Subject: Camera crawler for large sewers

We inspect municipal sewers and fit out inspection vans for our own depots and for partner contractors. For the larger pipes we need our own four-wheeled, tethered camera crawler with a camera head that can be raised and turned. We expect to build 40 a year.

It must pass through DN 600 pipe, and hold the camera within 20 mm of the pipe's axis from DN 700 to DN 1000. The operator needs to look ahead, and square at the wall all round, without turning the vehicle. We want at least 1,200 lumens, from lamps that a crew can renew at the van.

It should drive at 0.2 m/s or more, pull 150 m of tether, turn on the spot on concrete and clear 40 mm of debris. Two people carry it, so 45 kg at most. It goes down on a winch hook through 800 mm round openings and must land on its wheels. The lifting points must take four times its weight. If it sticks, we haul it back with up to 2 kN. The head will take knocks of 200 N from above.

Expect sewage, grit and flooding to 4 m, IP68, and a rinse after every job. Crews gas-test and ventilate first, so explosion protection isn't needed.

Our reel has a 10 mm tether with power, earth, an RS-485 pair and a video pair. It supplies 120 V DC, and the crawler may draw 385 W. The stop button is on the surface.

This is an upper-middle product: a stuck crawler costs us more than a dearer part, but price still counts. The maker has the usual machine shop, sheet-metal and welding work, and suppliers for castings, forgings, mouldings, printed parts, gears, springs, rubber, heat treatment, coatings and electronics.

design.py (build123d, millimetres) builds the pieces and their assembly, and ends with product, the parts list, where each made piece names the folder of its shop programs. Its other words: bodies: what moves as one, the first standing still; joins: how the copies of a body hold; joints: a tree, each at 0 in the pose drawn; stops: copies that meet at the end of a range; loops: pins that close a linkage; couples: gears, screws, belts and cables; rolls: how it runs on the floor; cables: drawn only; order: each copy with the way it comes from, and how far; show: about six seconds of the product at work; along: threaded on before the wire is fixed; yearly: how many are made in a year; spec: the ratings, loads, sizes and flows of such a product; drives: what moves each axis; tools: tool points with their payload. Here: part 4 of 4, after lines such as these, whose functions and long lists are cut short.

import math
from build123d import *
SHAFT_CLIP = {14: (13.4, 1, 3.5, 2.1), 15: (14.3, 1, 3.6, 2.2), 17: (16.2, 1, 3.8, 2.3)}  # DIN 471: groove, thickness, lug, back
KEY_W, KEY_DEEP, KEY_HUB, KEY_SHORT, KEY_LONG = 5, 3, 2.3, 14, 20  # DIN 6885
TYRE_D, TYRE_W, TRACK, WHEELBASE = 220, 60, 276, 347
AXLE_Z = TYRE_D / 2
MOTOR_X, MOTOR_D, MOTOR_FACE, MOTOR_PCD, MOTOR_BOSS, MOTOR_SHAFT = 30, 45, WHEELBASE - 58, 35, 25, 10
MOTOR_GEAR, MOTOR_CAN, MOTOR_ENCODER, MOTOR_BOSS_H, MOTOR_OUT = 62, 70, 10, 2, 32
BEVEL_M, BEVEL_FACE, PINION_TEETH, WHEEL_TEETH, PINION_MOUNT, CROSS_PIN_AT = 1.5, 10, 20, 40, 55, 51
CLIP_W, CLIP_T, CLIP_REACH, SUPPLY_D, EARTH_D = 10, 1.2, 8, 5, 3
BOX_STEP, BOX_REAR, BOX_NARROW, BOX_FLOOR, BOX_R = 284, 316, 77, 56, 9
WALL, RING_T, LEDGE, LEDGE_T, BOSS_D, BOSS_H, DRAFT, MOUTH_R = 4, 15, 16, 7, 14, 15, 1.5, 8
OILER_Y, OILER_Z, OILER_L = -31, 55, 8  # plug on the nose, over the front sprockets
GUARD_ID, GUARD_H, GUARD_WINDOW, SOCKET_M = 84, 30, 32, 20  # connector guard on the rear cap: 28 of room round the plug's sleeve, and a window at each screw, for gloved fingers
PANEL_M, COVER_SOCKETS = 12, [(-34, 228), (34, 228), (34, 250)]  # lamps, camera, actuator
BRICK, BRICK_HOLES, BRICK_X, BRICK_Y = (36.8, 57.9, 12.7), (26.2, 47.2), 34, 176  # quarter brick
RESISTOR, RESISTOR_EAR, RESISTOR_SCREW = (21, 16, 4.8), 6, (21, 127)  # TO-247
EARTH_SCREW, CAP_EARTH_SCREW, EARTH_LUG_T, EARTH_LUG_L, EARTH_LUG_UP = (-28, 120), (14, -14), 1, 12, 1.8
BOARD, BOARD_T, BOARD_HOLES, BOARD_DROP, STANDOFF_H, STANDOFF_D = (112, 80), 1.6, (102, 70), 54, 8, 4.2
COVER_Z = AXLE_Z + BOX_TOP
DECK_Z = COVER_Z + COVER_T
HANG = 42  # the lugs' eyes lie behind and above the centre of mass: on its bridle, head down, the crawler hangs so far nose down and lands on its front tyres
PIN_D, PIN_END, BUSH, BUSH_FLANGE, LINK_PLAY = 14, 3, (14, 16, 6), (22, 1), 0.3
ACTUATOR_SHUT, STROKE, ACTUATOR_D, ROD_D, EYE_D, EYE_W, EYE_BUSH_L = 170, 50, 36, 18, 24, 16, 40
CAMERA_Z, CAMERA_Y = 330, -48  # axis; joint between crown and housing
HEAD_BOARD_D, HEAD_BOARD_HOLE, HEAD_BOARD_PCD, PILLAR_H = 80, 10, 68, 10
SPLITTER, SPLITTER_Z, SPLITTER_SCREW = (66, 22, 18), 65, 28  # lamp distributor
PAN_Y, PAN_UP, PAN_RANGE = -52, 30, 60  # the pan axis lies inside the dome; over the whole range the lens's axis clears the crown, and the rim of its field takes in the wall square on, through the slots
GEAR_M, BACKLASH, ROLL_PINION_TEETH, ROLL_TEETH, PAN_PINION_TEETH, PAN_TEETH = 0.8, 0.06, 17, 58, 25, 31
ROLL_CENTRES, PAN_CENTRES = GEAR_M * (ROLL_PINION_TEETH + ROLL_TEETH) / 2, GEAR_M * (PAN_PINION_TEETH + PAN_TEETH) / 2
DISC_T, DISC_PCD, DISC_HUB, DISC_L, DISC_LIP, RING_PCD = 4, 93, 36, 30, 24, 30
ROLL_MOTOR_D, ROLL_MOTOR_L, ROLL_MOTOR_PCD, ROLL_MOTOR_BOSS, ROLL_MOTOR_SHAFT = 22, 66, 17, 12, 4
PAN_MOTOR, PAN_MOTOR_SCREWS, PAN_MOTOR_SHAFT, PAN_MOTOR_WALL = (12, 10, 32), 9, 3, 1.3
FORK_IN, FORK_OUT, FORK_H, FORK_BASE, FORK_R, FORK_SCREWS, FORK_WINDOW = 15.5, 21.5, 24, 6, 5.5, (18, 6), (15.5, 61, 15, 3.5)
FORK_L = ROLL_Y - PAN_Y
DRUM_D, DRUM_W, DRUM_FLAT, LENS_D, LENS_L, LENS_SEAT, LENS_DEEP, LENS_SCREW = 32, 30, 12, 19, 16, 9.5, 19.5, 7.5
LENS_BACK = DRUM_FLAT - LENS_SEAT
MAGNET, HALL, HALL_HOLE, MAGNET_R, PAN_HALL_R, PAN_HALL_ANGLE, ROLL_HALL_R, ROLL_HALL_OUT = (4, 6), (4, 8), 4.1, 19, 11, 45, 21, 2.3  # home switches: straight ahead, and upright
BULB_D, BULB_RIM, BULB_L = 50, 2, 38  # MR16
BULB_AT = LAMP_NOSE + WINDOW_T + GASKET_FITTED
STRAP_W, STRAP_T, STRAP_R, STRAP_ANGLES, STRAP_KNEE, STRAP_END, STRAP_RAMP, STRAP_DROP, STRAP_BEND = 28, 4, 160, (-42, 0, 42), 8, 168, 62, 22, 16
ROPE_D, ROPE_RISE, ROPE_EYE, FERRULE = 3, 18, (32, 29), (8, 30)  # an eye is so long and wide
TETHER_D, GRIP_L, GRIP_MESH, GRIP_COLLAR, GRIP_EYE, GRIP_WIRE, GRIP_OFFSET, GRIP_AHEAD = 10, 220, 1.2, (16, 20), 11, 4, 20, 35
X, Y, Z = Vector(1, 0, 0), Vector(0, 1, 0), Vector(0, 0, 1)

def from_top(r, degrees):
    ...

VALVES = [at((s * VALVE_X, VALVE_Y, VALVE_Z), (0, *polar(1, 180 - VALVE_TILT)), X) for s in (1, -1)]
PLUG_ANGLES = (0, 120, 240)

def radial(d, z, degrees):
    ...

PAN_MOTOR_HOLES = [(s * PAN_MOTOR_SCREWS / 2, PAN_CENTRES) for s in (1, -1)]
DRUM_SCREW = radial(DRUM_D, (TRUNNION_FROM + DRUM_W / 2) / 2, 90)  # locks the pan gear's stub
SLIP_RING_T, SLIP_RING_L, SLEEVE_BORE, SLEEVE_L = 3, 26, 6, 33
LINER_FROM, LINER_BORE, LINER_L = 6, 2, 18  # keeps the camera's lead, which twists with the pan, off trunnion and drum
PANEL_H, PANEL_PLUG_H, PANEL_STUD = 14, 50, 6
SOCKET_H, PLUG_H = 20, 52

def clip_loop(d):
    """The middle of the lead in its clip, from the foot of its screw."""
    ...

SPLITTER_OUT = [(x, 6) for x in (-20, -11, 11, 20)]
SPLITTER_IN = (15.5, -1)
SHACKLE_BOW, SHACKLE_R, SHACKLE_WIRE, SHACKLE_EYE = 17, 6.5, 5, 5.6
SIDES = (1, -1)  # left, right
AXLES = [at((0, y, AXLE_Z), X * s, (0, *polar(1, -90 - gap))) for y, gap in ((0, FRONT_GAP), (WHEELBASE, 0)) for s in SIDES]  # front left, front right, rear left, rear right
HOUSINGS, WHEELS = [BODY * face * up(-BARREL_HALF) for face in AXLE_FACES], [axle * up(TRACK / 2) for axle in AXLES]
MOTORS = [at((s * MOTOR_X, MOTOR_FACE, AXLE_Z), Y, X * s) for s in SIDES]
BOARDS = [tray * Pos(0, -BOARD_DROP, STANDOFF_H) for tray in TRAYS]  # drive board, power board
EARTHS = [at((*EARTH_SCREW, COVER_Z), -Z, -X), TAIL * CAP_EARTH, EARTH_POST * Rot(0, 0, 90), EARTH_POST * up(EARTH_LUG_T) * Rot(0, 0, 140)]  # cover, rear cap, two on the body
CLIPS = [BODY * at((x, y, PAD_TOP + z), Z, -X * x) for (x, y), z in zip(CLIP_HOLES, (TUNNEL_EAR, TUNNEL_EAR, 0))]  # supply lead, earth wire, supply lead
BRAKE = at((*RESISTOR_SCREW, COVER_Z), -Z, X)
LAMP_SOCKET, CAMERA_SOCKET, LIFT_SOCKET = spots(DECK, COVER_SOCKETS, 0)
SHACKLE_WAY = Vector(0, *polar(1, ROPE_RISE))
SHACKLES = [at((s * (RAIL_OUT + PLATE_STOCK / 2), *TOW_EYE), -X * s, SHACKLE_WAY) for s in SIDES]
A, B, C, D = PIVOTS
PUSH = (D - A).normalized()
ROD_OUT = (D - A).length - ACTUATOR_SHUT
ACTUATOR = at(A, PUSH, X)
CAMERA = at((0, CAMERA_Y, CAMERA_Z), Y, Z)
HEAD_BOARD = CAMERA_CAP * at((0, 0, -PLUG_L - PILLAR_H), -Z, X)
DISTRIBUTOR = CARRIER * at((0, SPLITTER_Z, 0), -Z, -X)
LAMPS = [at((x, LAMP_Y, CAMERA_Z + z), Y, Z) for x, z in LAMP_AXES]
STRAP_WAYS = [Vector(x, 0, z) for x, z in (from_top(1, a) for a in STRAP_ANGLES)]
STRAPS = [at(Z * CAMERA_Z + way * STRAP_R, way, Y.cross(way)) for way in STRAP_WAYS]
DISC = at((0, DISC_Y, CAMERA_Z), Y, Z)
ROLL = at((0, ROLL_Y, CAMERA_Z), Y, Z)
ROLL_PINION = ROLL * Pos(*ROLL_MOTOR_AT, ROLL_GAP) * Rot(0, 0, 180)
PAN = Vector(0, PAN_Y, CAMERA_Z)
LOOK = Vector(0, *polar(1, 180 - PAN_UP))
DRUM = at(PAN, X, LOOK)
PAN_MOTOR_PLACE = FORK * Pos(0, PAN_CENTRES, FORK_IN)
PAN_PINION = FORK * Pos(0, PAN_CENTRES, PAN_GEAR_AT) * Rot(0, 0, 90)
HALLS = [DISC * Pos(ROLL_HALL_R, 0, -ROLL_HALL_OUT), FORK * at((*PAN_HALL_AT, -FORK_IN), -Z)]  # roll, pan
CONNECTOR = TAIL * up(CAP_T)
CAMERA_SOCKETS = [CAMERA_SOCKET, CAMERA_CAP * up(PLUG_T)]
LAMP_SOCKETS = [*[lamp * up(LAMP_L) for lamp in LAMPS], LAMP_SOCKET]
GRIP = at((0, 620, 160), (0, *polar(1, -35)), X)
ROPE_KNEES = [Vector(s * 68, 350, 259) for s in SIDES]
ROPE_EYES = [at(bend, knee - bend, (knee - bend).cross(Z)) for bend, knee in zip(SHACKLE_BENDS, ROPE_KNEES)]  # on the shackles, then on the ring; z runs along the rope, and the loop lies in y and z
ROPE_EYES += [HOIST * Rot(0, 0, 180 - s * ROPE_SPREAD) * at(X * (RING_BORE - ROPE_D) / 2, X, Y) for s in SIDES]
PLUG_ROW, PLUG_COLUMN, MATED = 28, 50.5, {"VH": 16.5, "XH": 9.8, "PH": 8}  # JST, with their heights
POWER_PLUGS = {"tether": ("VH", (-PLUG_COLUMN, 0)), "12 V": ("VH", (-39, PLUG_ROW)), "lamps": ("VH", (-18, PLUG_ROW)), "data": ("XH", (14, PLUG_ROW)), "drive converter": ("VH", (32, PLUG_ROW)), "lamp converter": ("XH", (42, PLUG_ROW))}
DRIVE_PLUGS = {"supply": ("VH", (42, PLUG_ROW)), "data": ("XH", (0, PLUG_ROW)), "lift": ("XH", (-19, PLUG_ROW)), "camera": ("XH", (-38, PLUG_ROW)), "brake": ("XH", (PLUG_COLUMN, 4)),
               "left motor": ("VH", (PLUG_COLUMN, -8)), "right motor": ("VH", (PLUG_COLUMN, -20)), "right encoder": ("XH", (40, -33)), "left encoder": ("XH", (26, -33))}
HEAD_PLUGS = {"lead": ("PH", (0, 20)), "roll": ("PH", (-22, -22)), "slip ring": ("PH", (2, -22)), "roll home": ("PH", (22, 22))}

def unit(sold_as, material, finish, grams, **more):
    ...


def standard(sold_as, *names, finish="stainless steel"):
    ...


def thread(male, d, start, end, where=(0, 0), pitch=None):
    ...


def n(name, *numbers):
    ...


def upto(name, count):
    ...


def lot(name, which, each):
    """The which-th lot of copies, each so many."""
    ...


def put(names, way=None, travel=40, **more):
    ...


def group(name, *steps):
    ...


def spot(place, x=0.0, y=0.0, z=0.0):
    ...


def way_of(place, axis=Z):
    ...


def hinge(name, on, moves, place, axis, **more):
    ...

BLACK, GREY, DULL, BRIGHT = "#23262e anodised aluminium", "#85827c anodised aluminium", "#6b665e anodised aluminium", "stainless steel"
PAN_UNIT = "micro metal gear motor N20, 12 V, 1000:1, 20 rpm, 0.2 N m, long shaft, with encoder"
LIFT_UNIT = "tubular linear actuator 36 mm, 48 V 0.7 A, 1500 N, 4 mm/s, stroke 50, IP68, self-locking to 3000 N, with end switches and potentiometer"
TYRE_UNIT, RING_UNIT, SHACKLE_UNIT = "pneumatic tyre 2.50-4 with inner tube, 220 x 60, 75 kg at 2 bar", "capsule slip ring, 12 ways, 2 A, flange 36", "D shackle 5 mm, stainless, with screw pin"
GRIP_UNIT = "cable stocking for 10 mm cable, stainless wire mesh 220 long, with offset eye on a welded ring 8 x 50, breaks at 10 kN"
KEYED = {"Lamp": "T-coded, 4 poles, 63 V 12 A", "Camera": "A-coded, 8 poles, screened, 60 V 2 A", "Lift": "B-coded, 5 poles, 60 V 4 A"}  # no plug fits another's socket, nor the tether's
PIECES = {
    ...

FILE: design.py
    "Pan motor": unit(PAN_UNIT, "steel", "zinc steel", 12, threads=[thread(False, 1.6, 0, -2, (x, 0)) for x, _ in PAN_MOTOR_HOLES]), "Pan motor shaft": unit(PAN_UNIT, "steel", "steel", 1.5),
    "Actuator": unit(LIFT_UNIT, "stainless steel 316", BRIGHT, 560), "Actuator rod": unit(LIFT_UNIT, "stainless steel 316", "chrome", 130),
    "Bevel pinion": unit("straight bevel gear, module 1.5, 20 teeth, case hardened, hub ground to 20 h5, bore 10 with pin hole", "case-hardening steel 16MnCr5", "steel", 72),
    "Pinion pin": unit("slotted spring pin ISO 8752 4 x 18, heavy duty, 11.24 kN", "spring steel", "oiled spring steel", 1.05),
    "Bevel wheel": unit("straight bevel gear, module 1.5, 40 teeth, case hardened, bore 17, keyway 5", "case-hardening steel 16MnCr5", "steel", 148),
    "Sprocket": unit("sprocket 05B-1, 19 teeth, hardened, bore 15, keyway 5", "steel C45", "steel", 78), "Chain": unit("roller chain 05B-1, simplex, 106 pitches with connecting link", "steel", "grey steel", 153),
    "Lip seal": unit("rotary shaft seal 25 x 35 x 7, pressure type for 5 bar, with dust lip, nbr, stainless spring", "rubber NBR", "black rubber", 8),
    "Bush": unit("flanged plain bush 14 x 16 x 6, flange 22, plastic", "filled pa6 with solid lubricant", "dark grey plastic", 0.7),
    "Eye bush": unit("plain bush 14 x 16 x 40, plastic", "filled pa6 with solid lubricant", "dark grey plastic", 2.6),
    "Window seal": unit("flat sight glass gasket 47 x 60 x 2, silicone", "silicone", "grey rubber", 2.6),
    "Cable sleeve": unit("nylon tube 8 x 6, 33 long", "PA6", "white plastic", 0.8), "Trunnion liner": unit("nylon tube 3 x 2, 18 long", "PA6", "white plastic", 0.1),
    "Earth lug": unit("serrated ring terminal M3, 1.5 mm2, crimped", "copper", "tin", 0.5),
    "Cover seal": unit("O-ring 215 x 2, NBR", "rubber NBR", "black rubber", 3),
    **{name: unit(f"parallel key DIN6885 A 5 x 5 x {length}, steel C45", "steel C45", "steel", length / 5.5) for name, length in (("Sprocket key", KEY_SHORT), ("Bevel key", KEY_SHORT), ("Wheel key", KEY_LONG))},
    **{name: unit(f"shaft circlip DIN 471 {d} x 1, groove {SHAFT_CLIP[d][0]} x 1.1", "stainless spring steel 301", BRIGHT, d / 22, flexible=True) for name, d in (("Sprocket circlip", 15), ("Roll shaft circlip", 15), ("Bevel circlip", 17), ("Pivot circlip", PIN_D))},
    "Axle bearing circlip": unit("bore circlip DIN 472 42 x 1.75, groove 44.5 x 1.85", "spring steel", "blackened spring steel", 5.4, flexible=True),
    "Roll bearing circlip": unit("bore circlip DIN 472 28 x 1.2, groove 29.4 x 1.3", "spring steel", "blackened spring steel", 1.8, flexible=True),
    "Pinion bearing": unit("drawn cup needle bearing HK2012, 20 x 26 x 12", "steel", "steel", 14),
    "Dome gasket": unit("flat gasket 96 x 113 x 1.5, EPDM", "rubber EPDM", "black rubber", 5),
    "Pillar": unit("brass board pillar M3, 10 high, with 6 mm stud", "brass", "brass", 2, threads=[thread(True, 3, 0, -6), thread(False, 3, PILLAR_H, PILLAR_H - 6)]),
    "Fill valve": unit("pressure fill valve, M10 x 1 taper thread, with recessed core", "stainless steel 316", BRIGHT, 12, threads=[thread(True, 10, 1, -9)]),
    "Relief valve": unit("pressure relief valve, opens at 0.7 bar, 200 l/min, shuts against water, M10 x 1 taper thread", "stainless steel 316", "#4d463f metal", 10, threads=[thread(True, 10, 1, -12)]),
    "Oil plug": unit("taper screw plug DIN 906 M10 x 1", "brass", "#6d6250 metal", 4, threads=[thread(True, 10, 0, -OILER_L)]),
    "Connector": unit("bulkhead connector, 6 pins and earth, keyed, 250 V 8 A, IP68, M20 x 1.5 with face seal", "stainless steel 316", BRIGHT, 55, threads=[thread(True, SOCKET_M, 0, -11), thread(True, 22, SOCKET_H, 9, pitch=1)]),
    "Plug": unit("cable plug, 6 sockets and earth, keyed, 250 V 8 A, IP68, with fluted locking sleeve", "acetal (POM)", "black plastic", 35, threads=[thread(False, 22, 9, SOCKET_H, pitch=1)]),
    **{f"{name} socket": unit(f"M12 panel connector, {kind}, IP68, M12 x 1.5 with face seal", "brass", "nickel-plated", 12, threads=[thread(True, PANEL_M, 0, -PANEL_STUD), thread(True, PANEL_M, PANEL_H, 6, pitch=1)]) for name, kind in KEYED.items()},
    **{f"{name} plug": unit(f"M12 moulded cable plug, {kind}, IP68, with locking nut", "TPU", "black plastic", 12, threads=[thread(False, PANEL_M, 6, PANEL_H, pitch=1)]) for name, kind in KEYED.items()},
    "Drive converter": unit("DC/DC converter, cased quarter brick with leads and plugs, 120 V to 48 V, 300 W", "aluminium and plastic", "black plastic", 80),
    "Lamp converter": unit("DC/DC converter, cased quarter brick with leads and plugs, 120 V to 12 V, 100 W", "aluminium and plastic", "black plastic", 70),
    "Brake resistor": unit("thick film power resistor TO-247, 22 ohm, 140 W, insulated base", "ceramic and plastic", "black plastic", 6),
    "Home switch": unit("Hall switch, plain barrel 4 x 8, 5 V, open collector, with lead", "plastic", "black plastic", 0.4), "Home magnet": {"bought": "MAGNET 4x6", "finish": "nickel-plated"},
    "Lamp distributor": unit("moulded cable distributor, 1 to 4, 10 A, IP68", "TPU", "black plastic", 45),
    **{name: unit(SHACKLE_UNIT, "stainless steel 316", BRIGHT, grams, threads=[thread(male, 6, SHACKLE_EYE / 2 - SHACKLE_R, -SHACKLE_EYE / 2 - SHACKLE_R)]) for name, grams, male in (("Shackle", 14, False), ("Shackle pin", 6, True))},
    "Tether grip": unit(GRIP_UNIT, "stainless steel 316", BRIGHT, 60), "Lowering eye": unit(GRIP_UNIT, "stainless steel 316", BRIGHT, 73),
    **{name: unit(f"nylon loop clamp for {d} mm cable, 10 wide, M4, black", "PA6", "black plastic", 0.6) for name, d in (("Lead clip", SUPPLY_D), ("Earth clip", EARTH_D))},
    "Ferrule": unit("swage ferrule for 3 mm wire rope", "copper", "#6d6250 metal", 9),
    "Dome": unit("flanged dome port, radius 47, 29 high, 3 thick, toughened glass", "glass", "clear", 105), "Lamp window": unit("sight glass 60 x 5, toughened borosilicate", "glass", "clear", 32),
    "Camera module": unit("colour video camera module 19 mm, 12 V 1 W, wide angle 110 degrees", "aluminium and glass", "black", 14),
    "Slip ring": unit(RING_UNIT, "plastic", "black plastic", 14), "Slip ring rotor": unit(RING_UNIT, "plastic", "black plastic", 3),
    "Bulb": unit("LED reflector lamp MR16 GU5.3, 12 V 8 W, 600 lm, for DC, dimmable", "aluminium and plastic", "white plastic", 45), "Bulb socket": unit("ceramic lamp socket GU5.3 with leads, 12 V 10 A", "ceramic", "white", 7),
    **standard("BEARING 6004", "Axle bearing inner ring", "Axle bearing outer ring", finish="steel"), **standard("BEARING 6902", "Roll bearing inner ring", "Roll bearing outer ring", finish="steel"),
    **standard("BEARING 686", "Pan bearing inner ring", "Pan bearing outer ring", finish="steel"),
    **{name: {"bought": f"ORING {size}", "material": material, "finish": "black rubber"} for name, size, material in (
        ("End cap seal", "58x2", "rubber NBR"), ("Housing seal", "72x2", "rubber NBR"), ("Sleeve seal", "16x2", "rubber NBR"), ("Dome seal", "107x2", "rubber NBR"), ("Camera cap seal", "80x2", "rubber NBR"), ("Lamp cap seal", "58x2", "rubber FKM"))},
    **standard("ISO4762 M1.6x3", "Pan motor screw"), **standard("ISO4762 M2.5x6", "Slip ring screw"), **standard("ISO4762 M2.5x8", "Roll motor screw"),
    **standard("ISO4762 M3x5", "Earth screw"), **standard("ISO4762 M3x6", "Tray screw", "Board screw", "Head board screw"), **standard("ISO4762 M3x10", "Roll frame screw"), **standard("ISO4762 M3x12", "Fork screw"), **standard("ISO4762 M3x14", "Slipper screw"),
    **standard("ISO4762 M3x16", "Converter screw"), **standard("ISO4762 M4x10", "Clip screw"), **standard("ISO4762 M4x14", "Rail keeper screw"), **standard("ISO4762 M4x30", "Drive motor screw", "Distributor screw"), **standard("ISO4762 M5x12", "Housing screw"),
    **standard("ISO4762 M5x16", "End cap screw", "Cover screw", "Cheek screw"), **standard("ISO4762 M5x22", "Rail screw", "Rest screw"), **standard("ISO4762 M5x25", "Camera screw"),
    **standard("ISO4762 M6x20", "Frame screw", "Hub screw", "Rim screw"), **standard("ISO7040 M5", "Rim nut"), **standard("ISO4762 M8x20", "Crown screw"), **standard("ISO7380 M5x16", "Lug screw", "Side plate screw"),
    **standard("ISO10642 M4x12", "Camera cap screw", "Chain guard screw"), **standard("ISO10642 M5x16", "Strap screw", "Rim bolt", "Tensioner screw"), **standard("ISO10642 M4x16", "Bracket screw"), **standard("ISO10642 M6x16", "Tie screw"), **standard("ISO4026 M2.5x4", "Pinion set screw"),
    **standard("ISO4026 M3x5", "Camera set screw"), **standard("ISO4026 M3x12", "Pan gear set screw"), **standard("ISO2338 4x20", "Frame dowel", finish="steel"), **standard("STANDOFF M3x8", "Standoff", finish="zinc steel"),
    **standard("ISO4762 M3x8", "Body earth screw", "Resistor screw"), **standard("ISO4762 M5x40", "Guide screw", "Setting screw"), **standard("ISO4026 M5x30", "Locking screw"),
    **standard("ISO2338 2.5x10", "Stop pin"), **standard("ISO2338 4x12", "Cheek dowel"), **standard("ISO2338 4x18", "Cover dowel"), **standard("ISO2338 5x45", "Shoe pin"),
}

WHEEL_NAMES = ("front left wheel", "front right wheel", "left wheels", "right wheels")
SIDE_NAMES = ("left", "right")
LAMP_PIECES = ("Lamp body", "Lamp bezel", "Lamp window", "Window seal", "Bulb", "Bulb socket", "Lamp cap seal", "Lamp cap", "Lamp socket", "Lamp plug")


def each(number, *names):
    return [f"{name}-{number}" for name in names]


BODIES = {
    "frame": ["Body-1"],
    **{name: each(w, "Stub axle", "Sleeve seal", "Wear sleeve", "Sprocket key", "Sprocket", "Sprocket circlip", "Wheel key", "Wheel hub", "Hub washer", "Hub screw", "Inner rim", "Outer rim", "Tyre", "Inner tube")
       + lot("Axle bearing inner ring", w, 2) + lot("Rim screw", w, 4) + lot("Rim bolt", w, 4) + lot("Rim nut", w, 4) + (each(w - 2, "Bevel key", "Bevel wheel", "Bevel circlip") if w > 2 else []) for w, name in enumerate(WHEEL_NAMES, 1)},
    **{f"{side} pinion": each(k, "Drive motor shaft", "Bevel pinion", "Pinion pin") for k, side in enumerate(SIDE_NAMES, 1)},
    **{f"{name} links": lot("Link", k, 2) + lot("Bush", k, 4) + lot("Tie screw", k, 2) + n("Link tie", k) for k, name in enumerate(("lower", "upper"), 1)},
    "actuator": each(1, "Actuator", "Eye bush") + n("Spacer", 1, 2), "rod": ["Actuator rod-1", "Eye bush-2"] + n("Spacer", 3, 4),
    "head": each(1, "Lamp carrier", "Cradle", "Camera housing", "Dome seal", "Dome", "Dome gasket", "Crown", "Camera cap", "Camera cap seal", "Head board", "Roll frame", "Roll bearing circlip", "Roll motor", "Slip ring", "Lamp distributor")
    + ["Home switch-1"] + each(2, "Camera socket", "Camera plug", "Relief valve", "Fill valve") + n("Pivot pin", 3, 4) + lot("Pivot circlip", 2, 4) + [copy for name in LAMP_PIECES for copy in upto(name, 4)]
    + [copy for name, count in (("Side plate", 2), ("Side plate screw", 8), ("Camera screw", 4), ("Crown screw", 8), ("Camera cap screw", 3), ("Pillar", 3), ("Head board screw", 3), ("Roll frame screw", 3), ("Roll bearing outer ring", 2),
                                ("Roll motor screw", 4), ("Slip ring screw", 3), ("Distributor screw", 2), ("Guard strap", 3), ("Strap screw", 6)) for copy in upto(name, count)],
    "fork": each(1, "Roll shaft", "Roll shaft circlip", "Slip ring rotor", "Cable sleeve", "Fork", "Pan motor", "Stop pin", "Home magnet") + ["Home switch-2"] + upto("Roll bearing inner ring", 2) + upto("Fork screw", 4) + upto("Pan bearing outer ring", 2) + upto("Pan motor screw", 2),
    "roll pinion": each(1, "Roll motor shaft", "Roll pinion", "Pinion set screw"),
    "camera": each(1, "Camera drum", "Pan gear", "Trunnion", "Trunnion liner", "Camera module", "Camera set screw", "Pan gear set screw") + ["Home magnet-2"] + upto("Pan bearing inner ring", 2),
    "pan pinion": each(1, "Pan motor shaft", "Pan pinion") + ["Pinion set screw-2"],
}

# Every screw, set screw and stud goes in with medium-strength threadlocker, but for the earth screws, the tensioners' setting and locking screws, and those with a locking nut.
# Where aluminium lies on brass or stainless, spigots, flanges and screw heads go together wet with barrier jointing paste, which fills the crevice up to the seal; earth goes by its wires.
JOINS = [
    *[[f"Axle bearing inner ring-{k}", f"Stub axle-{(k + 1) // 2}", "press"] for k in range(1, 9)], *[[f"Lip seal-{k}", f"Axle housing-{(k + 1) // 2}", "press"] for k in range(1, 9)],
    *[[f"Bush-{k}", f"Link-{(k + 1) // 2}", "press"] for k in range(1, 9)], *[[f"Standoff-{k}", f"Board tray-{(k + 3) // 4}", "press"] for k in range(1, 9)],
    *[[f"Bulb socket-{k}", f"Bulb-{k}", "press"] for k in range(1, 5)],  # its sprung contacts grip the pins
    *[pair for k in (1, 2) for pair in ([f"Pinion pin-{k}", f"Bevel pinion-{k}", "press"], [f"Pinion bearing-{k}", "Drive frame-1", "press"], [f"Frame dowel-{k}", "Body-1", "press"], [f"Roll bearing inner ring-{k}", "Roll shaft-1", "press"])],
    ["Pan gear-1", "Camera drum-1", "press"], ["Trunnion-1", "Camera drum-1", "press"], ["Pan bearing inner ring-1", "Pan gear-1", "press"], ["Pan bearing inner ring-2", "Trunnion-1", "press"],
    ["Eye bush-1", "Actuator-1", "press"], ["Eye bush-2", "Actuator rod-1", "press"], ["Slip ring rotor-1", "Roll shaft-1", "glue"], ["Cable sleeve-1", "Roll shaft-1", "glue"], ["Trunnion liner-1", "Trunnion-1", "glue"],
    *[pair for k in range(1, 5) for pair in ([f"Spacer-{k}", f"Eye bush-{(k + 1) // 2}", "press"], [f"Shoe pin-{k}", "Tensioner base-1", "press"], [f"Cheek dowel-{k}", f"{SIDE_NAMES[k > 2].title()} rail-1", "press"])],
    *[[f"Cover dowel-{k}", "Cover-1", "press"] for k in (1, 2)], ["Stop pin-1", "Fork-1", "press"],
    ["Home switch-1", "Roll frame-1", "glue"], ["Home switch-2", "Fork-1", "glue"], ["Home magnet-1", "Roll shaft-1", "glue"], ["Home magnet-2", "Camera drum-1", "glue"],
    ["Lowering eye-1", "Tether grip-1", "linked"],
]

JOINTS = [
    *[hinge(name, "frame", name, wheel.position, X) for name, wheel in zip(WHEEL_NAMES, WHEELS)],
    *[hinge(f"{side} pinion", "frame", f"{side} pinion", motor.position, Y) for side, motor in zip(SIDE_NAMES, MOTORS)],
    hinge("actuator swing", "frame", "actuator", A, -X),
    {"name": "lift", "type": "slide", "on": "actuator", "moves": "rod", "at": list(A + PUSH * (ACTUATOR_SHUT - 30)), "axis": list(PUSH), "range": [-ROD_OUT, STROKE - ROD_OUT]},
    hinge("lower links", "frame", "lower links", A, -X), hinge("upper links", "frame", "upper links", B, -X), hinge("head level", "lower links", "head", C, X),
    hinge("camera roll", "head", "fork", ROLL.position, Y, range=[-170, 170]), hinge("roll pinion", "head", "roll pinion", ROLL_PINION.position, Y),
    hinge("camera pan", "fork", "camera", PAN, -X, range=[-PAN_RANGE - PAN_UP, PAN_RANGE - PAN_UP]), hinge("pan pinion", "fork", "pan pinion", PAN_PINION.position, -X),
]


def bearing(name, k):
    return [f"{name} bearing inner ring-{k}", f"{name} bearing outer ring-{k}"]


def cartridge(w):
    """An axle with its bearings, seals, housing and gears."""
    out, keys = way_of(AXLES[w - 1]), way_of(AXLES[w - 1], X)
    bevel = [put(n("Bevel wheel", w - 2), -out, 70), put(n("Bevel circlip", w - 2), -out, 60)] if w > 2 else []
    bevel_key = [put(n("Bevel key", w - 2), keys)] if w > 2 else []
    return group(f"cartridge {w}",
                 put(n("Axle housing", w)),
                 group(f"axle {w}", put(n("Stub axle", w)), put(bearing("Axle", 2 * w - 1), -out, 80), put(bearing("Axle", 2 * w), out, 80), *bevel_key),
                 put(f"@axle {w}", -out, 110), put(n("Axle bearing circlip", w), -out, 70), put(n("Housing seal", w), -out), *bevel,
                 put(n("Sleeve seal", w), out, 50), *[put(seal, out, 50) for seal in lot("Lip seal", w, 2)[::-1]], put(n("Wear sleeve", w), out, 50),
                 put(n("Sprocket key", w), keys), put(n("Sprocket", w), -out), put(n("Sprocket circlip", w), -out), put(n("Wheel key", w), keys))


def wheel_steps(w):
    out = way_of(AXLES[w - 1])
    return [put(n("Wheel hub", w), out, 70), put(n("Hub washer", w), out), put(n("Hub screw", w), out),
            group(f"wheel {w}", put(each(w, "Tyre", "Inner tube")), put(n("Outer rim", w), out, 60), put(n("Inner rim", w), -out, 60), put(lot("Rim bolt", w, 4), -out), put(lot("Rim nut", w, 4), out)),
            put(f"@wheel {w}", out, 70), put(lot("Rim screw", w, 4), out)]


def lamp_steps(k):
    """The cap goes on first, with its connector; the bulb, with its socket pressed on, is put in from the front."""
    return [put(n("Lamp body", k), -Y, 110), put(n("Lamp cap seal", k), Y), group(f"lamp cap {k}", put(n("Lamp cap", k)), put(n("Lamp socket", k), Y)), put(f"@lamp cap {k}", Y, 50),
            group(f"bulb {k}", put(n("Bulb", k)), put(n("Bulb socket", k), Y)), put(f"@bulb {k}", -Y, 60), put(n("Window seal", k), -Y), put(n("Lamp window", k), -Y), put(n("Lamp bezel", k), -Y, 70), put(n("Lamp plug", k), Y)]


def link_frame(k):
    return group(f"links {k}", put(n("Link tie", k)),
                 *[step for j, s in zip((2 * k - 1, 2 * k), SIDES) for step in (put(n("Link", j), X * s), put(n("Tie screw", j), X * s), put(lot("Bush", j, 2), X * s))])


def rail_group(k, s):
    return group(f"rail {k}", put(f"{SIDE_NAMES[k - 1].title()} rail-1"), put(lot("Cheek dowel", k, 2), -X * s), put(n("Cheek", k), -X * s), put(lot("Cheek screw", k, 3), -X * s),
                 put(n("Lift rest", k), -X * s), put(n("Rest screw", k), -X * s), put(n("Tow lug", k), X * s), put(lot("Lug screw", k, 2), X * s))


def pin_steps(k):
    return [put(n("Pivot pin", k), X, 140), put(n("Pivot circlip", 2 * k - 1), X, 20), put(n("Pivot circlip", 2 * k), -X, 20)]


GIMBAL = group("gimbal",
               put("Roll frame-1"), put("Home switch-1", Y), put(bearing("Roll", 2), -Y), put(bearing("Roll", 1), -Y), put("Roll bearing circlip-1", -Y),
               put(each(1, "Roll motor", "Roll motor shaft"), Y), put(upto("Roll motor screw", 4), -Y), put("Roll pinion-1", -Y), put("Pinion set screw-1", way_of(ROLL_PINION, X)),
               group("fork", put("Fork-1"), put(each(1, "Pan motor", "Pan motor shaft"), -X, 70), put(upto("Pan motor screw", 2), X),
                     put("Pan pinion-1", X), put("Pinion set screw-2", way_of(PAN_PINION, X)),
                     group("drum", put("Camera drum-1"), put("Camera module-1", LOOK), put("Camera set screw-1", X), put("Home magnet-2", -X)), put("@drum", -Y, 50), put("Stop pin-1", -X), put("Home switch-2", -X),
                     group("pan gear", put("Pan gear-1"), put(bearing("Pan", 1), -X)), put("@pan gear", X), put("Pan gear set screw-1", way_of(DRUM * DRUM_SCREW)),  # the anvil backs the drum through the other arm's empty seat
                     group("trunnion", put("Trunnion-1"), put(bearing("Pan", 2), X)), put("@trunnion", -X), put("Trunnion liner-1", -X),  # the anvil backs the pan gear
                     put("Roll shaft-1", Y), put("Home magnet-1", Y), put(upto("Fork screw", 4), Y), put("Cable sleeve-1", Y, 50)),
               put("@fork", -Y, 50), put("Roll shaft circlip-1", Y), put(each(1, "Slip ring", "Slip ring rotor"), Y), put(upto("Slip ring screw", 3), Y))

HEAD = group("head",
             put("Camera housing-1"), GIMBAL, put("@gimbal", -Y, 160), put(upto("Roll frame screw", 3), -Y, 100),
             put("Dome seal-1", -Y, 50), put("Dome-1", -Y), put("Dome gasket-1", -Y), put("Crown-1", -Y), put(upto("Crown screw", 8), -Y),
             group("camera cap", put("Camera cap-1"), put("Camera cap seal-1", -Y), put("Camera socket-2", Y), put(each(2, "Relief valve", "Fill valve"), Y), put(upto("Pillar", 3), -Y), put("Head board-1", -Y), put(upto("Head board screw", 3), -Y)),
             put("@camera cap", Y, 50), *[put(n("Camera cap screw", k), way_of(CAMERA * radial(0, 0, a))) for k, a in enumerate(PLUG_ANGLES, 1)],
             put("Lamp carrier-1", Y, 140), put(upto("Camera screw", 4), Y), put("Lamp distributor-1", Y), put(upto("Distributor screw", 2), Y),
             put("Cradle-1", Y, 90),
             *[step for k, s in enumerate(SIDES, 1) for step in (put(n("Side plate", k), X * s), put(lot("Side plate screw", k, 4), X * s))],
             *[step for k in range(1, 5) for step in lamp_steps(k)],
             *[step for k, way in enumerate(STRAP_WAYS, 1) for step in (put(n("Guard strap", k), way), put(lot("Strap screw", k, 2), way))])

ORDER = [
    put("Body-1"), put(each(1, "Relief valve", "Fill valve"), way_of(VALVES[0]), 20), put("Oil plug-1", Z),
    put("Earth lug-3", Z, 110), put("Earth lug-4", Z, 110), put("Body earth screw-1", Z, 110),
    put("Lead tunnel-1", path=[[0, -10, 0], [0, 0, 9], [0, -92, 0], [0, 0, 110]]), put([*upto("Lead clip", 2), "Earth clip-1"], Z, 110), put(upto("Clip screw", 3), Z, 110), put("Chain guard-1", Z, 100), put(upto("Chain guard screw", 2), Z, 100),
    *[step for w in range(1, 5) for step in (cartridge(w), put(f"@cartridge {w}", way_of(AXLES[w - 1]), 100), put(lot("Housing screw", w, 4), way_of(AXLES[w - 1])))],
    group("drive", put("Drive frame-1"), put(upto("Pinion bearing", 2), Y), put("Chain guide-1", -Y, 80), put(upto("Guide screw", 2), -Y, 100), *[step for k in (1, 2) for step in (
        put(each(k, "Drive motor", "Drive motor shaft"), -Y, 90), put(lot("Drive motor screw", k, 4), Y), put(n("Bevel pinion", k), Y), put(n("Pinion pin", k), Z, 45))]),
    put("@drive", path=[[0, -30, 0], [0, 0, 100]]), put(upto("Frame dowel", 2), Z), put(upto("Frame screw", 4), Z),
    group("tensioner", put("Tensioner base-1"), put(upto("Shoe pin", 4), Z)), put("@tensioner", Z, 100), put(upto("Tensioner screw", 2), Z, 100),
    put("Chain-1", in_place="threaded"), put("Chain-2", in_place="threaded"),  # wound round by turning the axles, and closed slack under the service opening, each connecting link from the outer side
    put(upto("Tensioner shoe", 2), Z), put(upto("Setting screw", 2), Z, 70), put(upto("Locking screw", 2), Z, 60), put("Cover seal-1", Z),
    group("nose", put("Nose cap-1"), put("End cap seal-1", Y), put("Front bracket-1", Z), put(upto("Bracket screw", 2), Z), put("Pointed boss-1", -Y)), put("@nose", -Y), put(lot("End cap screw", 1, 3), -Y),
    group("tail", put("Rear cap-1"), put("End cap seal-2", -Y), put("Connector-1", Y), put("Earth lug-2", -Y), put("Earth screw-2", -Y)), put("@tail", Y), put(lot("End cap screw", 2, 3), Y),
    group("cover", put("Cover-1"), put(upto("Cover dowel", 2), Z), put(["Lamp socket-5", "Camera socket-1", "Lift socket-1"], Z), put("Chain slipper-1", -Z), put(upto("Slipper screw", 2), -Z),
          put(each(1, "Drive converter", "Lamp converter"), -Z), put(upto("Converter screw", 8), -Z), put("Earth lug-1", -Z), put("Earth screw-1", -Z),
          put("Brake resistor-1", -Z), put("Resistor screw-1", -Z),
          *[step for k, s in enumerate(SIDES, 1) for step in (
              group(f"tray {k}", put(n("Board tray", k)), put(lot("Standoff", k, 4), X * s), put(("Drive board-1", "Power board-1")[k - 1], -X * s), put(lot("Board screw", k, 4), -X * s)),
              put(f"@tray {k}", -Z), put(lot("Tray screw", k, 2), -Z, 110),
              rail_group(k, s), put(f"@rail {k}", Z), put(lot("Rail keeper screw", k, 2), Z))]),
    put("@cover", Z, 110), put(upto("Cover screw", 3), Z), put("Cross bar-1", Z), put(upto("Rail screw", 10), Z),
    link_frame(1), put("@links 1", Z, 80),
    group("actuator", put(each(1, "Actuator", "Actuator rod")), put(upto("Eye bush", 2), X), put(n("Spacer", 1, 3), X), put(n("Spacer", 2, 4), -X)), put("@actuator", Z, 80), *pin_steps(1),
    link_frame(2), put("@links 2", Z, 80), *pin_steps(2),
    HEAD, put("@head", Z, 100), *pin_steps(3), *pin_steps(4), put(["Lamp plug-5", "Camera plug-1", "Lift plug-1"], Z, 20), put("Camera plug-2", Y), put("Plug-1", Y),
    put(each(1, "Tether grip", "Lowering eye"), in_place="threaded"),  # goes on the tether before its plug does
    *[step for k, s in enumerate(SIDES, 1) for step in (put(n("Shackle", k), SHACKLE_WAY), put(n("Shackle pin", k), -X * s, 25), put(n("Ferrule", k, k + 2), in_place="threaded"))],
    *[step for w in range(1, 5) for step in wheel_steps(w)],
]


def on(body, *points):
    return [(body, Vector(point)) for point in points]


def cable(d, finish, *runs):
    """Laid from corner to corner, each bend as wide as its legs allow."""
    bodies, points = zip(*[point for run in runs for point in run])
    legs = [b - a for a, b in zip(points, points[1:])]
    turns = [0, *[math.tan(math.radians(a.get_angle(b)) / 2) for a, b in zip(legs, legs[1:])], 0]
    through = [(bodies[0], points[0], legs[0])]
    for k in range(1, len(legs)):
        radius = min(WIDEST_BEND * d, *[legs[j].length / (turns[j] + turns[j + 1] + 1e-6) for j in (k - 1, k)])
        for leg, way in ((legs[k - 1], -1), (legs[k], 1)):
            place = points[k] + leg.normalized() * way * radius * turns[k]
            if min((place - through[-1][1]).length, (place - points[-1]).length) > d / 2:
                through.append((bodies[k], place, leg))
    through.append((bodies[-1], points[-1], legs[-1]))
    return {"d": d, "finish": finish, "through": [[body, list(place), list(way.normalized())] for body, place, way in through]}


def plug(name, x=None, aside=0, board=1):
    """The end of a lead on its mated plug, or the point straight before it at x; board is 1 for the drive board, -1 for the power board."""
    series, where = (DRIVE_PLUGS if board > 0 else POWER_PLUGS)[name]
    end = spot(BOARDS[board < 0], *where, BOARD_T + MATED[series]) + Y * aside
    return end if x is None else Vector(x, end.Y, end.Z)


def power_plug(name, x=None, aside=0):
    return plug(name, x, aside, -1)


def head_plug(name, ahead=0, aside=0):
    series, (x, y) = HEAD_PLUGS[name]
    return spot(HEAD_BOARD, x + aside, y, BOARD_T + MATED[series] + ahead)


def under(socket, aside=0, z=DECK_Z - PANEL_STUD):
    return Vector(socket.position.X + aside, socket.position.Y, z)

def cover_wires(pole, colour):
    """One pole's wires between the boards and what hangs under the cover. The one that changes sides lies in the slipper's duct."""
    side, front, rear = 2 * pole, BRICK_Y - BRICK[1] / 2, BRICK_Y + BRICK[1] / 2
    feed, lamp_feed, supply, twelve, lamps = [place(name, x, side) for place, name, x in (
        (power_plug, "drive converter", -22), (power_plug, "lamp converter", -43 + side), (plug, "supply", 40 + side), (power_plug, "12 V", -40 - side), (power_plug, "lamps", -34 - side))]
    level = lambda point: Vector(point.X, point.Y, DUCT_Z)
    brake = spot(BRAKE, RESISTOR[0] - RESISTOR_EAR, -side, RESISTOR[2] / 2)
    return [cable(2, colour, on("frame", *points)) for points in (
        (power_plug("drive converter", None, side), feed, level(feed), (40 + side, feed.Y, DUCT_Z), (40 + side, rear, DUCT_Z)),
        (power_plug("lamp converter", None, side), lamp_feed, level(lamp_feed), (lamp_feed.X, rear, DUCT_Z)),
        ((supply.X, front, DUCT_Z), level(supply), supply, plug("supply", None, side)),
        ((twelve.X, front, DUCT_Z), (twelve.X, front - 9, DUCT_Z), twelve, power_plug("12 V", None, side)),
        (power_plug("lamps", None, side), lamps, (lamps.X, lamps.Y + 16, LANE_Z), under(LAMP_SOCKET, -side, LANE_Z), under(LAMP_SOCKET, -side)),
        (brake, (46, brake.Y, brake.Z), plug("brake", 46, side), plug("brake", None, side)))]


def motor_lead(k, name, d, finish, x, z, turn, back):
    """Down from the encoder, into a loop on the floor that lets the cover lift clear, and up to the drive board. It passes the chains under their guard."""
    x, socket, riser = x * SIDES[k], f"{SIDE_NAMES[k]} {name}", plug(f"{SIDE_NAMES[k]} {name}").X - 3 * d
    start = Vector(x, MOTOR_FACE - MOTOR_GEAR - MOTOR_CAN - MOTOR_ENCODER / 2, AXLE_Z - (MOTOR_D - 11) / 2)
    foot = plug(socket).Y - 9 * (socket == "left motor")
    return cable(d, finish, on("frame", start, (x, start.Y, z), (x, turn, z), (back, turn, z), (back, foot + 9 * d, z), (riser, foot, z), plug(socket, riser), plug(socket)))


def barrel(lug, straight):
    """Into a lug's barrel, from so far before its screw."""
    return [spot(lug, x, 0, EARTH_LUG_UP) for x in (straight, EARTH_LUG_L)]


def earth_wire(*points):
    return cable(EARTH_D, "green and yellow plastic", on("frame", *points))


def in_clip(k, d, ahead=0):
    return spot(CLIPS[k], *clip_loop(d)) - Y * ahead


def rope(k):
    """Half the bridle, from shackle to ring; each end is turned back into a ferrule."""
    (long, wide), lie = ROPE_EYE, ROPE_D / 2
    loop = [(lie, long + FERRULE[1]), (lie, long - 5), (wide / 2, 0), (-wide / 2, 0), (-lie, long - 5), (-lie, long + FERRULE[1] + 35)]
    front, rear = [[spot(ROPE_EYES[j], 0, y, z) for y, z in loop] for j in (k, k + 2)]
    return cable(ROPE_D, "#6d6250 metal", on("frame", *front, ROPE_KNEES[k], *rear[::-1]))


def lamp_branch(k):
    start, end = spot(DISTRIBUTOR, *SPLITTER_OUT[-1 - k], SPLITTER[2] + 5), spot(LAMP_SOCKETS[k], z=PANEL_PLUG_H)
    turn = end + Y * 22
    return [cable(4.5, LEAD_BLACK, on("head", start, (start.X, turn.Y, start.Z), turn, end)), cable(3, "white plastic", on("head", spot(LAMP_SOCKETS[k], z=-PANEL_STUD), spot(LAMPS[k], z=BULB_AT + BULB_L + 11)))]


WIDEST_BEND, FLOOR_Z, DUCT_Z, LANE_Z, TETHER_LOOP = 12, AXLE_Z - BOX_FLOOR + WALL, COVER_Z - BRICK[2] / 2, 144, 150
LIFT_LOOP = Vector(11, 31, 16)  # the actuator's lead arches so far out, back and up from its plug, inside the links and ahead of their tie
LEAD_BLACK, LEAD_GREY = "black rubber", "grey plastic"
LIFT_PLUG_END = spot(LIFT_SOCKET, z=PANEL_PLUG_H)
ROTOR_END, LAMP_INLET, TETHER_END = spot(DISC, z=DISC_L - 4), spot(DISTRIBUTOR, *SPLITTER_IN, SPLITTER[2] + 5), spot(CONNECTOR, z=PLUG_H)
FORK_LANE, FORK_SIDE, PAN_HALL_END = FORK_WINDOW[1] - 2.5, -FORK_OUT - 7.5, spot(HALLS[1], z=HALL[1])
SUPPLY_Z, LOOP_Z, EARTH_Z = in_clip(0, SUPPLY_D).Z, in_clip(2, SUPPLY_D).Z, in_clip(1, EARTH_D).Z

# Supply rails; they share one negative, which is isolated from the mains and from earth in the surface unit
#   120 V, 2.75 A  surface unit -> tether -> Connector-1 -> power board (4 A fuse, suppressors, filter) -> both converters
#   48 V, 5.5 A    drive converter (6.2 A) -> drive board; on through a 0.5 A fuse and the camera lead to the head board
#   12 V, 2.7 A    2 A fuse -> lamp converter (8.3 A) -> dimmer on the power board -> lamp lead -> distributor -> four 8 W LED bulbs in parallel
#   12 V, 0.52 A   one step-down module of the head board (0.6 A) -> roll and pan motors, at their current limits
#   12 V, 0.12 A   its second module (0.6 A) -> camera and the head's 5 V regulator
#   5 V, 0.1 A     a regulator on the drive board and one on the head board -> controllers, line drivers, encoders, sensors
#   5.1 V, 4.8 mA  120 V -> two resistors and a Zener diode on the power board -> the dimmer's gate driver
#   earth          tether -> Connector-1 -> green and yellow wires -> serrated lugs on screws of their own in the bare body, the rear cap and the cover; the camera lead's screen bonds the head
# Drives and sensors
#   wheel motors, 1.8 A, limited to 2.3 A   a MOSFET H-bridge each (60 V, 50 mOhm shunt) on the drive board, by the motor leads; braked by shorting
#   their encoders                          drive board's controller, by the encoder leads
#   brake resistor, 2.5 A                   a comparator on the drive board switches it in at 54 V when the crawler is hauled back, with or without supply; the tyres slip before it is outrun
#   lift actuator, 0.7 A                    a third H-bridge, by the actuator lead, which brings back its potentiometer; end switches inside it
#   roll motor, limited to 0.33 A, encoder  a DRV8870 and the controller on the head board, by the roll lead
#   pan motor, limited to 0.19 A, encoder   a second DRV8870 and the controller, through the slip ring
#   home switches of roll and pan           the same controller, by their own lead and through the slip ring; both axes seek them at each start
#   camera                                  12 V through the slip ring; video by the camera lead, both boards and the tether
#   pressure sensors                        on drive board and head board; they warn when the body's air or the head's dry nitrogen falls from 0.5 bar; the relief valves open at 0.7
#   lamps                                   drive board's PWM -> data lead -> gate driver and step-down dimmer, which the LED bulbs' own drivers have to follow
#   commands                                RS-485 by the tether, the data lead and the camera lead; the drives stop 0.5 s after they cease
#   stop button                             latching, on the surface unit: it cuts the 120 V; the wheels run down through their gears, and the lift stays
# The leads to the camera's cap and the lamps' caps are 150 longer than laid here, so that a cap comes off with them on
CABLES = [
    # tether, with an aramid braid under its jacket for the stocking to bear on, and the bridle of 7 x 19 rope; the loop stays slack whether the crawler is hauled or hung
    cable(TETHER_D, LEAD_BLACK, on("frame", TETHER_END, TETHER_END + (0, TETHER_LOOP, 0), TETHER_END + (-TETHER_LOOP + 20, TETHER_LOOP, 15), spot(GRIP, 20 - TETHER_LOOP, z=-TETHER_LOOP) - Z * 50, spot(GRIP, z=-TETHER_LOOP),
                                   GRIP.position, spot(GRIP, z=GRIP_L), spot(GRIP, z=GRIP_L + 50), (30, 920, TETHER_D / 2))),
    rope(0), rope(1),
    # through the tunnel, which holds the slack for the rear cap, and the clips; the loop for the cover is too short to reach a gear
    cable(SUPPLY_D, LEAD_GREY, on("frame", spot(CONNECTOR, z=-11), (0, 385, AXLE_Z), (0, 385, SUPPLY_Z), (0, 350, SUPPLY_Z), in_clip(0, SUPPLY_D, -62), in_clip(0, SUPPLY_D, 12), in_clip(2, SUPPLY_D, -12), in_clip(2, SUPPLY_D, 52),
                                  (-5, 188, LOOP_Z), (-5, 220, LOOP_Z), (-50, 220, LOOP_Z), (-50, 165, LOOP_Z), (-36, power_plug("tether").Y, LOOP_Z), power_plug("tether", -36), power_plug("tether"))),
    earth_wire(spot(CONNECTOR, 5, z=-11), (-5, 385, AXLE_Z), (-5, 385, EARTH_Z), (-5, 345, EARTH_Z), in_clip(1, EARTH_D, -57), in_clip(1, EARTH_D, 20), (-65, 235, 73), (-65, 180, 73), *barrel(EARTHS[2], 26)),
    earth_wire(*barrel(EARTHS[3], 22)[::-1], (-64, 165, 62), (-64, 215, 62), (-52, 215, 80), (-52, EARTH_SCREW[1], 80), *barrel(EARTHS[0], 22)),
    earth_wire(spot(CONNECTOR, 0, 5, -11), (0, 386, AXLE_Z + 5), (24, 386, AXLE_Z + 9), *barrel(EARTHS[1], 38)),
    motor_lead(0, "motor", 4, LEAD_BLACK, MOTOR_X, FLOOR_Z + 6, 205, 58), motor_lead(1, "motor", 4, LEAD_BLACK, MOTOR_X, FLOOR_Z + 6, 220, 64),
    motor_lead(0, "encoder", 2.5, LEAD_GREY, MOTOR_X + 5, FLOOR_Z + 2, 210, 54), motor_lead(1, "encoder", 2.5, LEAD_GREY, MOTOR_X + 5, FLOOR_Z + 2, 225, 62),
    # under the cover; all of these stay above the chains
    *cover_wires(1, "red plastic"), *cover_wires(-1, "blue plastic"),
    cable(3, LEAD_GREY, on("frame", power_plug("data"), power_plug("data", -28), (-28, 223, 141), (-19, 223, DUCT_Z), (19, 223, DUCT_Z), (28, 223, 141), plug("data", 28), plug("data"))),
    cable(4, LEAD_GREY, on("frame", under(CAMERA_SOCKET), under(CAMERA_SOCKET, z=157), plug("camera", CAMERA_SOCKET.position.X), plug("camera"))),
    cable(1.5, LEAD_GREY, on("frame", under(LIFT_SOCKET), under(LIFT_SOCKET, z=153), (48, 236, 153), (48, 212, 146), plug("lift", 48), plug("lift"))),  # flat
    # above the cover, with free loops for the lift
    cable(4, LEAD_BLACK, on("frame", LIFT_PLUG_END, LIFT_PLUG_END + Z * LIFT_LOOP.Z, LIFT_PLUG_END + LIFT_LOOP), on("actuator", *[spot(ACTUATOR, x, 0, 18) for x in (LIFT_PLUG_END.X + LIFT_LOOP.X, ACTUATOR_D / 2)])),
    cable(6, LEAD_BLACK, on("frame", spot(CAMERA_SOCKET, z=PANEL_PLUG_H), spot(CAMERA_SOCKET, z=85)),
          on("upper links", (34, 280, 264), (32, 350, 275), (10, 350, CAMERA_Z + 20)), on("head", spot(CAMERA_SOCKETS[1], z=PANEL_PLUG_H + 40), spot(CAMERA_SOCKETS[1], z=PANEL_PLUG_H))),
    cable(6, LEAD_BLACK, on("frame", spot(LAMP_SOCKET, z=PANEL_PLUG_H), spot(LAMP_SOCKET, z=85)),
          on("upper links", (-34, 280, 264), (-32, 350, 275), (-24, 350, 370)), on("head", LAMP_INLET + Y * 150 - Z * 14, LAMP_INLET + Y * 50, LAMP_INLET)),
    *[lead for k in range(4) for lead in lamp_branch(k)],
    # in the camera
    *[cable(d, finish, on("head", spot(CAMERA_SOCKETS[1], -x, z=-PANEL_STUD), spot(HEAD_BOARD, -x, z=BOARD_T + MATED["PH"] + 10), head_plug("lead", 10, -x), head_plug("lead", 0, -x)))
      for d, finish, x in ((1.6, "red plastic", 3), (1.6, "blue plastic", 1.2), (3, LEAD_GREY, -1.8))],
    cable(3, LEAD_GREY, on("head", spot(DISC, z=DISC_L + SLIP_RING_L), spot(DISC, z=DISC_L + SLIP_RING_L + 9), head_plug("slip ring", 9), head_plug("slip ring"))),
    cable(3, LEAD_BLACK, on("head", spot(DISC, -ROLL_CENTRES, ROLL_MOTOR_D / 2, ROLL_MOTOR_L - 2), head_plug("roll", 22), head_plug("roll"))),
    cable(1.6, LEAD_GREY, on("head", spot(HALLS[0], z=HALL[1]), spot(HALLS[0], z=DISC_L + 15), head_plug("roll home", 12), head_plug("roll home"))),
    *[cable(1.6, finish, on("fork", ROTOR_END + Vector(1, 0, z), PAN + (1, FORK_L - FORK_BASE, z), PAN + (1, FORK_LANE - 2.5, z), PAN + (1 - FORK_OUT, FORK_LANE - 2.5, z), spot(PAN_MOTOR_PLACE, z=-PAN_MOTOR[2] - 7) + Z * z, spot(PAN_MOTOR_PLACE, z=-PAN_MOTOR[2]) + Z * z))
      for finish, z in (("red plastic", 0.9), (LEAD_GREY, -0.9))],
    cable(1.6, LEAD_GREY, on("fork", ROTOR_END + (-1, 0, -1), PAN + (-1, FORK_L - FORK_BASE, -1), PAN + (-1, FORK_LANE, -1), PAN + (FORK_SIDE, FORK_LANE, -4), PAN_HALL_END - X * 6, PAN_HALL_END)),
    cable(1.6, LEAD_BLACK, on("fork", ROTOR_END + (-1, 0, 1), PAN + (-1, FORK_L - FORK_BASE, 1), PAN + (-1, FORK_LANE, 1), PAN + (FORK_SIDE, FORK_LANE, 4), PAN + X * FORK_SIDE, PAN - X * (LINER_FROM + LINER_L)), on("camera", PAN - X * LINER_FROM, PAN - X * 2, spot(DRUM, LENS_BACK, z=2))),
]

product = {
    "name": "Four-wheeled sewer inspection crawler",
    "yearly": 40,
    "pieces": PIECES,
    "bodies": BODIES,
    "joins": JOINS,
    "joints": JOINTS,
    "stops": [{"joint": "lift", "at": -ROD_OUT, "between": ["Link-1", "Lift rest-1"]}, *[{"joint": "camera pan", "at": s * PAN_RANGE - PAN_UP, "between": ["Camera drum-1", "Stop pin-1"]} for s in SIDES]],
    "loops": [{"between": ["head", "upper links"], "at": list(D), "axis": list(X)}, {"between": ["rod", "head"], "at": list(D), "axis": list(X)}],
    "couples": [
        *[{"follows": f"{side} pinion", "drive": f"{side} wheels", "ratio": s * WHEEL_TEETH / PINION_TEETH, "between": each(k, "Bevel pinion", "Bevel wheel")} for k, (side, s) in enumerate(zip(SIDE_NAMES, SIDES), 1)],
        *[{"follows": f"front {side} wheel", "drive": f"{side} wheels", "between": n("Sprocket", k + 2, k), "belt": f"Chain-{k}"} for k, side in enumerate(SIDE_NAMES, 1)],
        {"follows": "roll pinion", "drive": "camera roll", "ratio": -ROLL_TEETH / ROLL_PINION_TEETH, "between": ["Roll pinion-1", "Roll shaft-1"]},
        {"follows": "pan pinion", "drive": "camera pan", "ratio": -PAN_TEETH / PAN_PINION_TEETH, "between": ["Pan pinion-1", "Pan gear-1"]},
    ],
    "drives": [
        *[{"joint": f"{side} wheels", "by": each(k, "Drive motor", "Drive motor shaft"), "rated": 18, "peak": 24, "speed": 129} for k, side in enumerate(SIDE_NAMES, 1)],
        {"joint": "lift", "by": ["Actuator-1", "Actuator rod-1"], "rated": 1500, "peak": 1500, "speed": 4},
        {"joint": "camera roll", "by": ["Roll motor-1", "Roll motor shaft-1"], "rated": 1.5, "peak": 2, "speed": 30},
        {"joint": "camera pan", "by": ["Pan motor-1", "Pan motor shaft-1"], "rated": 0.18, "peak": 0.22, "speed": 30},
    ],
    "tools": [{"on": "Camera module-1", "at": list(PAN + LOOK * (LENS_BACK + LENS_L)), "payload_kg": 0}],  # the payload is the head itself
    "rolls": {"along": list(-Y), "wheels": [[name, f"Tyre-{w}"] for w, name in enumerate(WHEEL_NAMES, 1)]},
    "cables": CABLES,
    "order": ORDER,
    "show": [
        {"light": True, "seconds": 0.4}, {"move": {"roll": 300, "camera pan": -PAN_UP}, "seconds": 1.6}, {"move": {"lift": STROKE - ROD_OUT - 1}, "seconds": 1.6},
        {"move": {"camera pan": PAN_RANGE - PAN_UP - 1}, "seconds": 0.6}, {"move": {"camera roll": 170}, "seconds": 1.2}, {"move": {"roll": 0, "lift": 0, "camera roll": 0, "camera pan": 0}, "seconds": 1.6},
    ],
    "spec": {"grams": 35000, "size": [TRACK + TYRE_W, None, CAMERA_Z + STRAP_R + STRAP_T], "volts": 120, "watts": 385, "ip": 68,
             "loads": [*[{"on": f"Tow lug-{k}", "newtons": 1000, "way": list(Y), "at": list(shackle.position)} for k, shackle in enumerate(SHACKLES, 1)],
                       *[{"joint": f"{side} wheels", "newton_metres": 24} for side in SIDE_NAMES], {"joint": "lift", "newtons": 1500}, {"in": "Body-1", "bar": 0.7}, {"in": "Camera housing-1", "bar": 0.7},
                       *[{"on": f"Tow lug-{k}", "newtons": 800, "way": [0, *from_top(1, HANG)], "at": list(shackle.position)} for k, shackle in enumerate(SHACKLES, 1)],  # hanging, four times its weight
                       {"on": "Guard strap-2", "newtons": 200, "way": list(-Z), "at": list(spot(STRAPS[1], 0, STRAP_KNEE, STRAP_T))}]},
}
